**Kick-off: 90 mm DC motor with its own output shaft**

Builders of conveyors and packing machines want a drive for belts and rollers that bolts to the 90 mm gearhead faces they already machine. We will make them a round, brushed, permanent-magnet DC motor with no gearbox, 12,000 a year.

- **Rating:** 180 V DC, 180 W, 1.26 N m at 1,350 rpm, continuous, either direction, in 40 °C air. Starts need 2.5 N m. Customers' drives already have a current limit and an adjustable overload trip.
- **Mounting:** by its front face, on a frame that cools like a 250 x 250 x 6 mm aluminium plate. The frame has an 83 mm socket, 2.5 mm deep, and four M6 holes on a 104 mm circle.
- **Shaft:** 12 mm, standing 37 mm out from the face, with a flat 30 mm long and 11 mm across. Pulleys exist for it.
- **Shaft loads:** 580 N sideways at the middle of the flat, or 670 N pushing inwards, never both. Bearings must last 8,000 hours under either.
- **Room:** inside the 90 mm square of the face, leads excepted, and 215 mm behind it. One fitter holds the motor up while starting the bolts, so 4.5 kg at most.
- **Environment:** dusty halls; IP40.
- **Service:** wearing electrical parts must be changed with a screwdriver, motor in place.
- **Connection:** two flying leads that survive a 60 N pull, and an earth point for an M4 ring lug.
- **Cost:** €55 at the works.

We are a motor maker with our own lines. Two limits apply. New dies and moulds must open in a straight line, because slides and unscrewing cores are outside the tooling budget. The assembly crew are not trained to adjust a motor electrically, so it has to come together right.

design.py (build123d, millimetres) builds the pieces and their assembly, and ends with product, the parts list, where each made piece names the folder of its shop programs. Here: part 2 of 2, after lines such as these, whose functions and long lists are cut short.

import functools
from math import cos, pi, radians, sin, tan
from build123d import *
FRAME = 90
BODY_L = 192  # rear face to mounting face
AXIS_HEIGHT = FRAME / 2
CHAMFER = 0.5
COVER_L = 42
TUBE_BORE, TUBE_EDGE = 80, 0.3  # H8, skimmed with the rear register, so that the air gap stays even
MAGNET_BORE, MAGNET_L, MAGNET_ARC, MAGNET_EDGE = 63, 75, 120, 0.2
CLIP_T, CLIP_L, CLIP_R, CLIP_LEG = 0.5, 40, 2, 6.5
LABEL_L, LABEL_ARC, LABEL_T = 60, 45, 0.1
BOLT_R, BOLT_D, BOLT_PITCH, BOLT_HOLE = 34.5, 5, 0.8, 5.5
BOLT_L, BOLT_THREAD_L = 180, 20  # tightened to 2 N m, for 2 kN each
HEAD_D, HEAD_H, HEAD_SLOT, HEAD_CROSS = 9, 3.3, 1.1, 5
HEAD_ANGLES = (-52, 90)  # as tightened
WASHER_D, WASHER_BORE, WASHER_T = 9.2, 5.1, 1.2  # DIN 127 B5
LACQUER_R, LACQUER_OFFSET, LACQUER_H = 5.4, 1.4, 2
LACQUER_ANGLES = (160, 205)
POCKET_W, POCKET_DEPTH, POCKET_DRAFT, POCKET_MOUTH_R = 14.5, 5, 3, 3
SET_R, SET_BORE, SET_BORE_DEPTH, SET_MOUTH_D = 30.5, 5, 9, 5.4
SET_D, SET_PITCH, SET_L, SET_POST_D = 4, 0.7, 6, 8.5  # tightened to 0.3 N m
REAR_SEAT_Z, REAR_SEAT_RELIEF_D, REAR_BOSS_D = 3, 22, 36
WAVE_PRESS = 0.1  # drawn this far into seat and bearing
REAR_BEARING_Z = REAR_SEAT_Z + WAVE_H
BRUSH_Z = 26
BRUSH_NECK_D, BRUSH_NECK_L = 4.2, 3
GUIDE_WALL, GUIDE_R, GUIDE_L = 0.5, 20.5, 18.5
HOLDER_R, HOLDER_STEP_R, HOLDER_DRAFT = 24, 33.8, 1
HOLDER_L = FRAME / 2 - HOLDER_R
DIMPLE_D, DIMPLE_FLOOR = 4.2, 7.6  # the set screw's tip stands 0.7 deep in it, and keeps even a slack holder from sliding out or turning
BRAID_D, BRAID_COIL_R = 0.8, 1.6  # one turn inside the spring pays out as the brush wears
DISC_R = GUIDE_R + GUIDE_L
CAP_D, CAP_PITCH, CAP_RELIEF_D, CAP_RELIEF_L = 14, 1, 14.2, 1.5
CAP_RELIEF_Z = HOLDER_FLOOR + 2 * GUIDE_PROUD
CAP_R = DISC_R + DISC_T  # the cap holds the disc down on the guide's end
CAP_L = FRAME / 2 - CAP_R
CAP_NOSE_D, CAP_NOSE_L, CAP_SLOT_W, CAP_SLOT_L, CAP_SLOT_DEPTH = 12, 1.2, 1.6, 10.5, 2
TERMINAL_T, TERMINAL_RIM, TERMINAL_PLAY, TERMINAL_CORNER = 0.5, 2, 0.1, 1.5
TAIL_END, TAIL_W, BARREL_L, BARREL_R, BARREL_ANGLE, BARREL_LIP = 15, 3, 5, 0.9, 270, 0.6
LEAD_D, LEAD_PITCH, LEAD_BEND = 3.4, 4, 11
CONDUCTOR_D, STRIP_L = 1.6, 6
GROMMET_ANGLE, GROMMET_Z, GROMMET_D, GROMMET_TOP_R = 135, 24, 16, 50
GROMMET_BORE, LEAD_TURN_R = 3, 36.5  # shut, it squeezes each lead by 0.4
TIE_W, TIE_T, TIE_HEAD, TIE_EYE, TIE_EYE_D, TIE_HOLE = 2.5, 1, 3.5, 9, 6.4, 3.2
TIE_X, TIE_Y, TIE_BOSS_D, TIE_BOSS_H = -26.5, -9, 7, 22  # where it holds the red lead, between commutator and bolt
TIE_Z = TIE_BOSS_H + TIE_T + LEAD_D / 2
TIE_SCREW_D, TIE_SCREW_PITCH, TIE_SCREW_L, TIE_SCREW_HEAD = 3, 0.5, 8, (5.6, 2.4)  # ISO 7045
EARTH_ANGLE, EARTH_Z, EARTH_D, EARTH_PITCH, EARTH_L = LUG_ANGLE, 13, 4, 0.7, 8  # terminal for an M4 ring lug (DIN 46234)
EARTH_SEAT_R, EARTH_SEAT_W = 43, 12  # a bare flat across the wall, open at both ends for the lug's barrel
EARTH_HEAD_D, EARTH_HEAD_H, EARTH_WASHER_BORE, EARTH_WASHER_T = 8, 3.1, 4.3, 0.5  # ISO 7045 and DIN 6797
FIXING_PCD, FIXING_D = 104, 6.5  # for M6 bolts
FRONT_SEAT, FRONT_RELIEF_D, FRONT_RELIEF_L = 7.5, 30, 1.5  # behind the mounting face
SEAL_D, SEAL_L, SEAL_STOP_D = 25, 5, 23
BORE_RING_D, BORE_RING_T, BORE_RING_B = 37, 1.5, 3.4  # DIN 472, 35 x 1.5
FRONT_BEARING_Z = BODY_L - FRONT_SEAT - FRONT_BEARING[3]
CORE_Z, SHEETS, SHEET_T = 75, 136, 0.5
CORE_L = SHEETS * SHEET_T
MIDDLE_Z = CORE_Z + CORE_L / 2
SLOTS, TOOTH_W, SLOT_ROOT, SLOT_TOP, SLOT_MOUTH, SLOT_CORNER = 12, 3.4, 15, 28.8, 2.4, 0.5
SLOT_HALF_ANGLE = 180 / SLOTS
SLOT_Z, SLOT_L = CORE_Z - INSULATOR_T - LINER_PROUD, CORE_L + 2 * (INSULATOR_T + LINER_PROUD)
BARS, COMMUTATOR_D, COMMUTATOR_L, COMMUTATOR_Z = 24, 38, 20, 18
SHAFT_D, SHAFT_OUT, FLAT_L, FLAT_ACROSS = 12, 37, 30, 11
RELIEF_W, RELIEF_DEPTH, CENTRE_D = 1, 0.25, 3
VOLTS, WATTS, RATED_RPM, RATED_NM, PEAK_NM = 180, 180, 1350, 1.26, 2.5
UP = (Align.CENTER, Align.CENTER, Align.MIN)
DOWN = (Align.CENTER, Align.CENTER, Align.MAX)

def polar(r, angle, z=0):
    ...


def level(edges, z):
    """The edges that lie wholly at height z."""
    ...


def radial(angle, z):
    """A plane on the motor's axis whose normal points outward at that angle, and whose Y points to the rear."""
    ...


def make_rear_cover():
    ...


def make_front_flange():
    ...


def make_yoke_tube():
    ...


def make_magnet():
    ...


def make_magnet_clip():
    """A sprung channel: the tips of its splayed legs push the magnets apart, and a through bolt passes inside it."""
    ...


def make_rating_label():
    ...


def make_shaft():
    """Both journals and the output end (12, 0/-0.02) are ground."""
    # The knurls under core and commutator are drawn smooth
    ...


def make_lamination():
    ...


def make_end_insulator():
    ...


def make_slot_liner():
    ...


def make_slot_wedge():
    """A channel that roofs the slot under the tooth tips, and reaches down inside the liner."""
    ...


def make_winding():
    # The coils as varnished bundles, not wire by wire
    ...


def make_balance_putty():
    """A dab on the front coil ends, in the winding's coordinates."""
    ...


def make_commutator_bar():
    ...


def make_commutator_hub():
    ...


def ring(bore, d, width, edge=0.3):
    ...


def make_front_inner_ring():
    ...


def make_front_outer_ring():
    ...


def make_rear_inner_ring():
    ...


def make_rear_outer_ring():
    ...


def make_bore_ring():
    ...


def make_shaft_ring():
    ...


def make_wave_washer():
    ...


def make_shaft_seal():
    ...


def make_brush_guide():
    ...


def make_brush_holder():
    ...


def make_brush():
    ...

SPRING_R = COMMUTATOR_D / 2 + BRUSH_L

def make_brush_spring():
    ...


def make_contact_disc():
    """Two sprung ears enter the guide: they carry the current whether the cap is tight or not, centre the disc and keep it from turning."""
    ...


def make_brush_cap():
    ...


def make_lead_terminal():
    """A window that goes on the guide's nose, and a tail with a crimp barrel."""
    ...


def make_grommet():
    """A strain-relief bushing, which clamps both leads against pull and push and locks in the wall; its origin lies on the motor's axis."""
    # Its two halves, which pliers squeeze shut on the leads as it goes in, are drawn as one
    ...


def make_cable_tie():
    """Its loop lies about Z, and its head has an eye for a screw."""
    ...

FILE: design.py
# ================================================================ fasteners (the shank points to -z)
def make_through_bolt():
    """Pan head with a cross recess and a slot."""
    r, side = HEAD_D / 2, 0.6 * HEAD_H
    with BuildPart() as bolt:
        with BuildSketch(Plane.XZ) as section:
            with BuildLine():
                Polyline((0, HEAD_H), (0, -BOLT_L), (BOLT_D / 2 - CHAMFER, -BOLT_L), (BOLT_D / 2, CHAMFER - BOLT_L), (BOLT_D / 2, 0), (r, 0), (r, side))
                TangentArc((0, HEAD_H), (r, side), tangent=(1, 0))
            make_face()
            fillet(section.vertices().group_by(Axis.X)[-1].sort_by(Axis.Y)[-1], 1)
        revolve(axis=Axis.Z)
        with Locations((0, 0, HEAD_H / 2)):
            Box(2 * HEAD_D, HEAD_SLOT, HEAD_H, align=UP, mode=Mode.SUBTRACT)
        for plane in (Plane.XZ, Plane.YZ):
            with BuildSketch(plane):
                Polygon((-0.9, CHAMFER), (0.9, CHAMFER), (HEAD_CROSS / 2 + 0.2, HEAD_H), (-HEAD_CROSS / 2 - 0.2, HEAD_H), align=None)
            extrude(amount=HEAD_SLOT / 2 + 0.1, both=True, mode=Mode.SUBTRACT)
        with BuildSketch(Plane.XY.offset(HEAD_H)):
            Rectangle(HEAD_CROSS / 2, HEAD_CROSS / 2, rotation=45)
        extrude(amount=CHAMFER - HEAD_H, taper=15, mode=Mode.SUBTRACT)
    return bolt.part


def make_lock_washer():
    with BuildPart() as washer:
        add(ring(WASHER_BORE, WASHER_D, WASHER_T, 0.1))
        Box(WASHER_D, 0.4, 3 * WASHER_T, align=(Align.MIN, Align.CENTER, Align.CENTER), mode=Mode.SUBTRACT)
    return washer.part


def make_lacquer():
    """The cured bead that locks a bolt's head to the pocket's floor."""
    with BuildPart() as bead:
        with BuildSketch():
            with Locations((LACQUER_OFFSET, 0)):
                Circle(LACQUER_R)
        with BuildSketch(Plane.XY.offset(LACQUER_H)):
            with Locations((LACQUER_OFFSET / 2, 0)):
                Circle(WASHER_D / 2 - 0.2)
        loft()
        Cylinder(WASHER_D / 2, WASHER_T, align=UP, mode=Mode.SUBTRACT)
        Cylinder(HEAD_D / 2, LACQUER_H, align=UP, mode=Mode.SUBTRACT)
    return bead.part


def pan_screw(d, length, head_d, head_h):
    with BuildPart() as screw:
        Cylinder(head_d / 2, head_h, align=UP)
        fillet(level(screw.edges(), head_h), head_h / 2)
        Cylinder(d / 2, length, align=DOWN)
        chamfer(level(screw.edges(), -length), d / 8)
        with BuildSketch(Plane.XY.offset(head_h)):
            Rectangle(d, d / 4)
            Rectangle(d / 4, d)
        extrude(amount=-head_h / 2, mode=Mode.SUBTRACT)
    return screw.part


def make_earth_screw():
    return pan_screw(EARTH_D, EARTH_L, EARTH_HEAD_D, EARTH_HEAD_H)


def make_tie_screw():
    return pan_screw(TIE_SCREW_D, TIE_SCREW_L, *TIE_SCREW_HEAD)


def make_earth_washer():
    with BuildPart() as washer:
        with BuildSketch():
            Circle(EARTH_HEAD_D / 2)
            Circle(EARTH_WASHER_BORE / 2, mode=Mode.SUBTRACT)
            with PolarLocations(EARTH_HEAD_D / 2, 8, start_angle=22.5):
                Rectangle(2, 1, mode=Mode.SUBTRACT)
        extrude(amount=EARTH_WASHER_T)
    return washer.part


def make_set_screw():
    with BuildPart() as screw:
        Cylinder(SET_D / 2, SET_L, align=DOWN)
        chamfer(level(screw.edges(), -SET_L), CHAMFER)
        with BuildSketch():
            RegularPolygon(SET_D / 4, 6, major_radius=False)
        extrude(amount=-SET_D / 2, mode=Mode.SUBTRACT)
    return screw.part


# ================================================================ places
MOTOR = Pos(0, 0, AXIS_HEIGHT) * Rot(-90, 0, 0)  # the rear face is at y = 0, and the shaft points to +y


def station(z, angle=0, r=0):
    return MOTOR * Rot(0, 0, angle) * Pos(r, 0, z)


def outward(angle, r, z=BRUSH_Z):
    return MOTOR * Location(radial(angle, z).offset(r))


def point(x, y, z):
    """From the motor's own coordinates to the product's."""
    return [round(v, 2) for v in (x, z, AXIS_HEIGHT - y)]


def way(x, y, z):
    return [round(v, 3) for v in (x, z, -y)]


def inner_lead(side, z):
    """From a terminal's barrel to the grommet's head; side is 1 for the near terminal and -1 for the far one."""
    y, out = HOLDER_R - TERMINAL_T - BARREL_R, polar(1, GROMMET_ANGLE)
    turn = out * LEAD_TURN_R
    run = [(point(-TAIL_END, side * y, BRUSH_Z), way(-1, 0, 0))]
    if side > 0:
        run.append((point(turn.X + LEAD_BEND * out.Y, y, BRUSH_Z), way(-1, 0, 0)))
    else:
        run += [(point(TIE_X, TIE_Y + edge * TIE_W / 2, TIE_Z), way(0, 1, 0)) for edge in (-1, 1)]
        run.append((point(turn.X + LEAD_BEND * (1 - out.Y), turn.Y - LEAD_BEND * out.Y, z), way(0, 1, 0)))
    return run + [(point(*(p + Vector(0, 0, z))), way(*out)) for p in (turn, out * GROMMET_TOP_R)]


def outer_lead(*run):
    """Through (x, y, z) in the motor's own coordinates, each point with the direction of its neighbours."""
    run = [Vector(p) for p in run]
    return [(point(*b), way(*((b - a).normalized() + (c - b).normalized()).normalized())) for a, b, c in zip(run, run[1:], run[2:] + [2 * run[-1] - run[-2]])]


def braid(angle):
    """From a brush's neck, once round inside the spring, to the hole in the disc."""
    frame, foot = radial(angle, BRUSH_Z), SPRING_R + BRUSH_NECK_L
    rise = (DISC_R - foot - 2 * BRAID_D) / 4
    run = [(polar(BRAID_COIL_R, 90 * k, foot + k * rise), polar(BRAID_COIL_R * pi / 2, 90 * k + 90, rise)) for k in range(5)]
    run.append((Vector(0, 0, CAP_R), Vector(0, 0, 1)))
    return [(point(*frame.from_local_coords(p)), way(*(frame.from_local_coords(d) - frame.origin).normalized())) for p, d in run]


def stripped(lead):
    """The bare conductor in the terminal's barrel, and at the lead's free end."""
    def beyond(end, heading, length):
        return [round(e + length * h, 2) for e, h in zip(end, heading)], heading
    return [beyond(*lead[0], -BARREL_L), lead[0]], [lead[-1], beyond(*lead[-1], STRIP_L)]


RED_Z, BLACK_Z, LYING = GROMMET_Z - LEAD_PITCH / 2, GROMMET_Z + LEAD_PITCH / 2, AXIS_HEIGHT - LEAD_D / 2
RED_LEAD = inner_lead(-1, RED_Z) + outer_lead(
    polar(GROMMET_TOP_R, GROMMET_ANGLE, RED_Z), (-43, 39, 22), (-53, 42, 24), (-59, LYING, 34), (-55, LYING, 44), (-44, LYING, 47), (-33, LYING, 53),
    (-28, LYING, 67), (-30, LYING, 110), (-58, LYING, 180), (-76, LYING, 280))
BLACK_LEAD = inner_lead(1, BLACK_Z) + outer_lead(
    polar(GROMMET_TOP_R, GROMMET_ANGLE, BLACK_Z), (-42, 41, 26), (-48, LYING, 18), (-46, LYING, 8), (-37, LYING, 5), (-28, LYING, 13),
    (-23, LYING, 28), (-22, LYING, 65), (-25, LYING, 110), (-52, LYING, 180), (-60, LYING, 260))

if __name__ == "__main__":
    BOLTS, BRUSHES = (180, 0), (270, 90)  # angles about the axis: left and right; top and bottom
    SLOT_ANGLES = [SLOT_HALF_ANGLE + k * 360 / SLOTS for k in range(SLOTS)]
    OVER = Rot(180, 0, 0)
    BEARING_FRONT_Z = BODY_L - FRONT_SEAT

    magnet, clip, lamination, insulator = make_magnet(), make_magnet_clip(), make_lamination(), make_end_insulator()
    liner, wedge, bar = make_slot_liner(), make_slot_wedge(), make_commutator_bar()
    guide, holder, brush, spring = make_brush_guide(), make_brush_holder(), make_brush(), make_brush_spring()
    disc, cap, terminal, set_screw = make_contact_disc(), make_brush_cap(), make_lead_terminal(), make_set_screw()
    bolt, washer, lacquer = make_through_bolt(), make_lock_washer(), make_lacquer()

    assembly = Compound(children=[
        station(BODY_L) * make_front_flange(),  # Front flange-1
        station(COVER_L) * make_yoke_tube(),  # Yoke tube-1
        station(0) * make_rear_cover(),  # Rear cover-1
        *[station(MIDDLE_Z - MAGNET_L / 2, a) * magnet for a in BRUSHES],  # Magnet
        *[station(MIDDLE_Z - CLIP_L / 2, a) * clip for a in BOLTS],  # Magnet clip
        station(MIDDLE_Z - LABEL_L / 2, 315) * make_rating_label(),  # Rating label-1
        station(REAR_BEARING_Z) * make_shaft(),  # Shaft-1
        *[station(CORE_Z + CORE_L - k * SHEET_T) * lamination for k in range(1, SHEETS + 1)],  # Lamination
        station(CORE_Z + CORE_L) * insulator,  # End insulator-1
        station(CORE_Z) * OVER * insulator,  # End insulator-2
        *[station(SLOT_Z, a) * liner for a in SLOT_ANGLES],  # Slot liner
        *[station(SLOT_Z, a) * wedge for a in SLOT_ANGLES],  # Slot wedge
        station(SLOT_Z) * make_winding(),  # Winding-1
        station(SLOT_Z) * make_balance_putty(),  # Balance putty-1
        station(COMMUTATOR_Z) * make_commutator_hub(),  # Commutator hub-1
        *[station(COMMUTATOR_Z, k * 360 / BARS) * bar for k in range(BARS)],  # Commutator bar
        station(FRONT_BEARING_Z) * make_front_inner_ring(),  # Front inner ring-1
        station(FRONT_BEARING_Z) * make_front_outer_ring(),  # Front outer ring-1
        station(FRONT_BEARING_Z - BORE_RING_T, 90) * make_bore_ring(),  # Bore ring-1
        station(BEARING_FRONT_Z) * make_shaft_ring(),  # Shaft ring-1
        station(BODY_L - SEAL_L) * make_shaft_seal(),  # Shaft seal-1
        station(REAR_BEARING_Z) * make_rear_inner_ring(),  # Rear inner ring-1
        station(REAR_BEARING_Z) * make_rear_outer_ring(),  # Rear outer ring-1
        station(REAR_SEAT_Z - WAVE_PRESS) * make_wave_washer(),  # Wave washer-1
        *[outward(a, HOLDER_R) * holder for a in BRUSHES],  # Brush holder
        *[outward(a, GUIDE_R) * guide for a in BRUSHES],  # Brush guide
        *[outward(a, COMMUTATOR_D / 2) * brush for a in BRUSHES],  # Brush
        *[outward(a, SPRING_R) * spring for a in BRUSHES],  # Brush spring
        *[outward(a, DISC_R) * disc for a in BRUSHES],  # Contact disc
        *[outward(a, CAP_R) * cap for a in BRUSHES],  # Brush cap
        outward(BRUSHES[0], HOLDER_R) * Rot(0, 180, 0) * terminal,  # Lead terminal-1
        outward(BRUSHES[1], HOLDER_R) * OVER * terminal,  # Lead terminal-2
        *[station(BRUSH_Z - DIMPLE_FLOOR - SET_L, a, SET_R) * OVER * set_screw for a in BRUSHES],  # Set screw
        outward(GROMMET_ANGLE, 0, GROMMET_Z) * make_grommet(),  # Grommet-1
        outward(90, TIE_Y, TIE_Z) * Pos(TIE_X, 0, 0) * make_cable_tie(),  # Cable tie-1
        MOTOR * Pos(TIE_X - TIE_EYE, TIE_Y, TIE_BOSS_H + TIE_T) * make_tie_screw(),  # Tie screw-1
        outward(EARTH_ANGLE, EARTH_SEAT_R, EARTH_Z) * make_earth_washer(),  # Earth washer-1
        outward(EARTH_ANGLE, EARTH_SEAT_R + EARTH_WASHER_T, EARTH_Z) * make_earth_screw(),  # Earth screw-1
        *[station(POCKET_DEPTH, a, BOLT_R) * Rot(0, 0, 180) * OVER * washer for a in BOLTS],  # Lock washer
        *[station(POCKET_DEPTH - WASHER_T, a, BOLT_R) * Rot(0, 0, turn) * OVER * bolt for a, turn in zip(BOLTS, HEAD_ANGLES)],  # Through bolt
        *[station(POCKET_DEPTH, a, BOLT_R) * Rot(0, 0, turn - a) * OVER * lacquer for a, turn in zip(BOLTS, LACQUER_ANGLES)],  # Lacquer
    ])

    def copies(name, count=2):
        return [f"{name}-{k}" for k in range(1, count + 1)]

    def made(name, material, finish, **more):
        return {name: {"folder": name.lower().replace(" ", "_"), "material": material, "finish": finish, **more}}

    def bought(name, what, material, finish, **more):
        return {name: {"bought": what, "material": material, "finish": finish, **more}}

    def thread(male, d, pitch, start, end, x=0, y=0):
        return {"male": male, "d": d, "pitch": pitch, "from": [x, y, start], "to": [x, y, end]}

    def step(names, direction, travel):
        return {"put": names if isinstance(names, list) else [names], "from": direction, "travel": travel}

    REAR, FRONT, TOP, BOTTOM = [0, -1, 0], [0, 1, 0], [0, 0, 1], [0, 0, -1]
    SIDES = list(zip((1, 2), BRUSHES, (TOP, BOTTOM), (BOTTOM, TOP)))
    laminations, liners, wedges = copies("Lamination", SHEETS), copies("Slot liner", SLOTS), copies("Slot wedge", SLOTS)
    bars = copies("Commutator bar", BARS)
    COMMUTATOR = "moulded hook commutator, 24 bars, 38 x 14.5 x 20"

    product = {
        "name": "Brushed permanent-magnet DC motor, 90 mm frame, 180 V 180 W",
        "yearly": 12000,
        "pieces": {
            **made("Front flange", "aluminium A380", "aluminium"),
            **made("Yoke tube", "mild steel S235", "black paint"),
            **made("Rear cover", "aluminium A380", "silver paint"),
            **made("Magnet clip", "spring steel", "blackened steel", flexible=True),
            **made("Shaft", "steel C45", "steel"),
            **made("Lamination", "electrical steel M400-50A", "steel"),
            **made("End insulator", "PA6-GF30 V0", "black plastic"),
            **made("Slot liner", "aramid paper", "white plastic", flexible=True),
            **made("Slot wedge", "pultruded GRP", "#c9a24a plastic"),
            **made("Brush holder", "bakelite", "black plastic", threads=[thread(False, CAP_D, CAP_PITCH, HOLDER_L, CAP_RELIEF_Z + CAP_RELIEF_L)]),
            **made("Brush guide", "brass C260", "brass"),
            **made("Brush spring", "spring steel", "steel"),
            **made("Contact disc", "phosphor bronze", "bronze"),
            **made("Brush cap", "bakelite", "black plastic", threads=[thread(True, CAP_D, CAP_PITCH, CAP_NOSE_L, CAP_L)]),
            **made("Lead terminal", "brass C260", "brass"),
            **bought("Magnet", f"ferrite arc magnet Y33, {TUBE_BORE} x {MAGNET_BORE} x {MAGNET_L}, {MAGNET_ARC} degrees, edges notched and ramped to order",
                     "ferrite", "#38383a plastic", grams=230),
            **bought("Winding", "enamelled copper wire 0.4, class F, lap wound in two parallel paths, 17.6 ohm, 180 V 1.35 A", "copper", "copper", grams=572),
            **bought("Balance putty", "epoxy resin balancing compound", "epoxy resin", "#3f6fa8 plastic", grams=0.5),
            **bought("Commutator hub", COMMUTATOR, "bakelite", "#2c2a22 plastic", grams=22),
            **bought("Commutator bar", COMMUTATOR, "copper", "copper", grams=2.2),
            **bought("Brush", "carbon brush 6 x 9 x 16 with copper braid", "carbon graphite", "graphite", grams=1.3),
            # Both bearings are the shielded type (2Z), greased for life, which their names leave out
            "Front inner ring": {"bought": "BEARING 6202", "grams": 13},
            "Front outer ring": {"bought": "BEARING 6202", "grams": 32},
            "Rear inner ring": {"bought": "BEARING 6200", "grams": 8},
            "Rear outer ring": {"bought": "BEARING 6200", "grams": 24},
            **bought("Bore ring", "retaining ring DIN 472 35 x 1.5", "spring steel", "blackened steel", flexible=True),
            **bought("Shaft ring", "retaining ring DIN 471 15 x 1", "spring steel", "blackened steel", flexible=True),
            **bought("Wave washer", "bearing preload wave washer 24 x 29.5 x 0.3, free height 2.8", "spring steel", "blackened steel", flexible=True),
            **bought("Shaft seal", "rotary shaft seal 15 x 25 x 5", "rubber NBR", "black rubber", grams=3),
            "Set screw": {"bought": f"ISO4026 M{SET_D}x{SET_L}", "finish": "blackened steel"},
            **bought("Through bolt", f"pan head screw M{BOLT_D} x {BOLT_L}, cross recess and slot, yellow zinc", "steel", "brass", grams=29,
                     threads=[thread(True, BOLT_D, BOLT_PITCH, BOLT_THREAD_L - BOLT_L, -BOLT_L)]),
            **bought("Lock washer", "spring lock washer DIN 127 B5, yellow zinc", "spring steel", "brass"),
            "Earth screw": {"bought": f"ISO7045 M{EARTH_D}x{EARTH_L}", "finish": "zinc steel"},
            **bought("Earth washer", "toothed lock washer DIN 6797 A4.3", "spring steel", "zinc steel"),
            **bought("Lacquer", "screw-locking lacquer", "acrylic", "#7fa81e plastic"),
            **bought("Grommet", "strain-relief grommet (cord clamp) for two 3.4 leads and a 12 mm hole, heat-stabilised PA66, 125 C", "PA6", "black plastic"),
            **bought("Cable tie", "screw-mount cable tie 2.5 x 110, heat-stabilised PA66, 125 C, cut off", "PA6", "white plastic", flexible=True),
            "Tie screw": {"bought": f"ISO7045 M{TIE_SCREW_D}x{TIE_SCREW_L}", "finish": "zinc steel"},
            **bought("Rating label", "self-adhesive polyester label 60 x 35", "PET", "#c8c8c8 plastic", flexible=True),
        },
        "bodies": {
            "stator": ["Front flange-1"],
            "armature": ["Shaft-1", *laminations, *copies("End insulator"), *liners, *wedges, "Winding-1", "Balance putty-1", "Commutator hub-1", *bars,
                         "Front inner ring-1", "Rear inner ring-1", "Shaft ring-1"],
        },
        "joins": [
            *[[a, b, "press"] for a, b in zip(laminations, laminations[1:])],  # the interlocks
            *[[name, "Shaft-1", "press"] for name in (*laminations[round(RELIEF_W / SHEET_T):], "Commutator hub-1", "Front inner ring-1", "Rear inner ring-1")],
            # Both outer rings are slip fits: the front one lies between shoulder and ring, and the rear one floats on the wave washer
            ["Shaft ring-1", "Shaft-1", "snap"], ["Bore ring-1", "Front flange-1", "snap"],
            ["Shaft seal-1", "Front flange-1", "press"],  # its rubber rim is 0.2 over the bore before it goes in
            # The impregnating varnish bonds coils and insulation
            *[[name, "Winding-1", "glue"] for name in (*copies("End insulator"), *liners, *wedges, "Balance putty-1")],
            ["End insulator-1", laminations[0], "glue"], ["End insulator-2", laminations[-1], "glue"],
            *[[name, "Winding-1", "weld"] for name in bars],  # the tangs are resistance-fused
            *[[name, "Yoke tube-1", "glue"] for name in (*copies("Magnet"), "Rating label-1")],
            *[[c, m, "snap"] for c in copies("Magnet clip") for m in copies("Magnet")],
            *[[f"Brush holder-{k}", f"Brush guide-{k}", "overmould"] for k in (1, 2)],
            *[[f"Lead terminal-{k}", f"Brush guide-{k}", "solder"] for k in (1, 2)],
            *[[f"Lacquer-{k}", name, "glue"] for k in (1, 2) for name in ("Rear cover-1", f"Through bolt-{k}")],
            *[[name, "Rear cover-1", "glue"] for name in (*copies("Set screw"), "Tie screw-1")],  # thread locker
            ["Grommet-1", "Rear cover-1", "snap"],
        ],
        "joints": [{"name": "shaft", "type": "hinge", "on": "stator", "moves": "armature", "at": point(0, 0, BODY_L), "axis": FRONT}],
        "drives": [{"joint": "shaft", "by": ["Magnet-1", "Winding-1"], "rated": RATED_NM, "peak": PEAK_NM, "speed": RATED_RPM * 6, "brake": False}],
        # Each brush slides 7 mm down its guide as it wears; it is listed new, standing with the stator
        "springs": [{"copy": f"Brush spring-{k}", "from": ["stator", point(*polar(SPRING_R, a, BRUSH_Z))], "to": ["stator", point(*polar(DISC_R, a, BRUSH_Z))]}
                    for k, a, _, _ in SIDES],

        # One rail: 180 V DC, 1.35 A rated, from an outside drive that holds the stop contactor, a 2 A fuse against short circuits and a 2.6 A limit.
        # The drive's I2t overload trip, set to 1.35 A, guards the winding: it opens at a lasting 1.45 A (winding 150 C), and after 10 s at 2.6 A.
        # Red lead (1.5 mm2, cross-linked insulation, 125 C), terminal 1, guide, the disc's ears, braid, brush, commutator, coils,
        # and back through terminal 2 to the black lead. The grommet clamps both leads, and the tie holds the red one 5 mm off the bars.
        # There is no brake, encoder, sensor or fan; the motor has no earth lead, and the installer's ring lug goes between earth screw and washer.
        "cables": [
            {"d": LEAD_D, "finish": "#d8352a plastic", "through": [["stator", *p] for p in RED_LEAD]},
            {"d": LEAD_D, "finish": "black plastic", "through": [["stator", *p] for p in BLACK_LEAD]},
            *[{"d": CONDUCTOR_D, "finish": "copper", "through": [["stator", *p] for p in bare]} for lead in (RED_LEAD, BLACK_LEAD) for bare in stripped(lead)],
            *[{"d": BRAID_D, "finish": "copper", "through": [["stator", *p] for p in braid(a)]} for a in BRUSHES],
        ],
        "order": [
            {"put": ["Front flange-1"]},
            step(["Front outer ring-1", "Front inner ring-1"], REAR, 25),
            step("Bore ring-1", REAR, 15),
            {"group": "armature", "steps": [
                {"put": ["Shaft-1"]},
                {"group": "core", "steps": [
                    {"put": [laminations[0]]},
                    *[step(name, REAR, 2) for name in laminations[1:]],  # stacked and interlocked in the die
                    step("End insulator-1", FRONT, 5)]},
                step("@core", REAR, 165),  # one stroke, up to the shaft's shoulder
                step("End insulator-2", REAR, 80),
                step(liners, FRONT, 80),
                step(["Commutator hub-1", *bars], REAR, 40),
                {"put": ["Winding-1"], "in_place": "wound"},
                step(wedges, FRONT, 95),
                {"put": ["Balance putty-1"], "in_place": "poured"},  # after varnishing, and skimming the commutator
                step(["Rear inner ring-1", "Rear outer ring-1"], REAR, 15)]},
            step("@armature", REAR, 70),
            step("Shaft ring-1", FRONT, 50),
            step("Shaft seal-1", FRONT, 50),
            {"group": "field", "steps": [
                {"put": ["Yoke tube-1"]},
                step(copies("Magnet"), REAR, 110),  # up to the stop, on a bonding jig that takes its angle from the rear notch
                step(copies("Magnet clip"), REAR, 90)]},
            step("@field", REAR, 190),
            {"group": "brush end", "steps": [
                {"put": ["Rear cover-1"]},
                *[s for k, _, out, inward in SIDES for s in (
                    # The holder is moulded round its guide, not pushed on
                    {"group": f"holder {k}", "steps": [{"put": [f"Brush guide-{k}"]}, step(f"Brush holder-{k}", out, 25)]},
                    step(f"@holder {k}", out, 30),
                    step(f"Set screw-{k}", REAR, 25),
                    {"put": [f"Lead terminal-{k}"], "path": [[0, 0, 6 * inward[2]], [0, 35, 0]]})],
                step("Grommet-1", way(*polar(1, GROMMET_ANGLE)), 15),
                {"put": ["Cable tie-1"], "in_place": "tied"},
                step("Tie screw-1", FRONT, 35),
                step("Wave washer-1", FRONT, 50)]},
            step("@brush end", REAR, 55),
            step(copies("Lock washer"), REAR, 10),
            step(copies("Through bolt"), REAR, BOLT_L + 10),  # clamped, the tube holds 26 N m by friction
            # The braid is soldered into the disc first, so that brush, spring and disc go in as one
            *[step(f"{name}-{k}", out, 30) for k, _, out, _ in SIDES for name in ("Brush", "Brush spring", "Contact disc", "Brush cap")],
            *[step(name, way(*polar(1, EARTH_ANGLE)), 10) for name in ("Earth washer-1", "Earth screw-1")],
            {"put": copies("Lacquer"), "in_place": "poured"},
            step("Rating label-1", way(*polar(1, 315)), 10),
        ],
        "show": [{"move": {"shaft": 1080}, "seconds": 3, "steady": True}, {"move": {"shaft": 0}, "seconds": 3, "steady": True}],
        "stands": False,
        "mounted": ["Front flange-1"],
        "spec": {"grams": 3600, "volts": VOLTS, "watts": WATTS, "ip": 40, "size": [FRAME, BODY_L + SHAFT_OUT, FRAME],
                 "mates": [["Front flange-1", f"PCD {FIXING_PCD}"]],
                 # The radial and the axial load are each a limit on its own: the front bearing lasts 17,000 and 9,000 hours under them.
                 "loads": [{"joint": "shaft", "newton_metres": PEAK_NM},
                           {"on": "Shaft-1", "newtons": 580, "way": BOTTOM, "at": point(0, 0, BODY_L + SHAFT_OUT - FLAT_L / 2)},
                           {"on": "Shaft-1", "newtons": 670, "way": REAR, "at": point(0, 0, BODY_L + SHAFT_OUT)}]},
    }
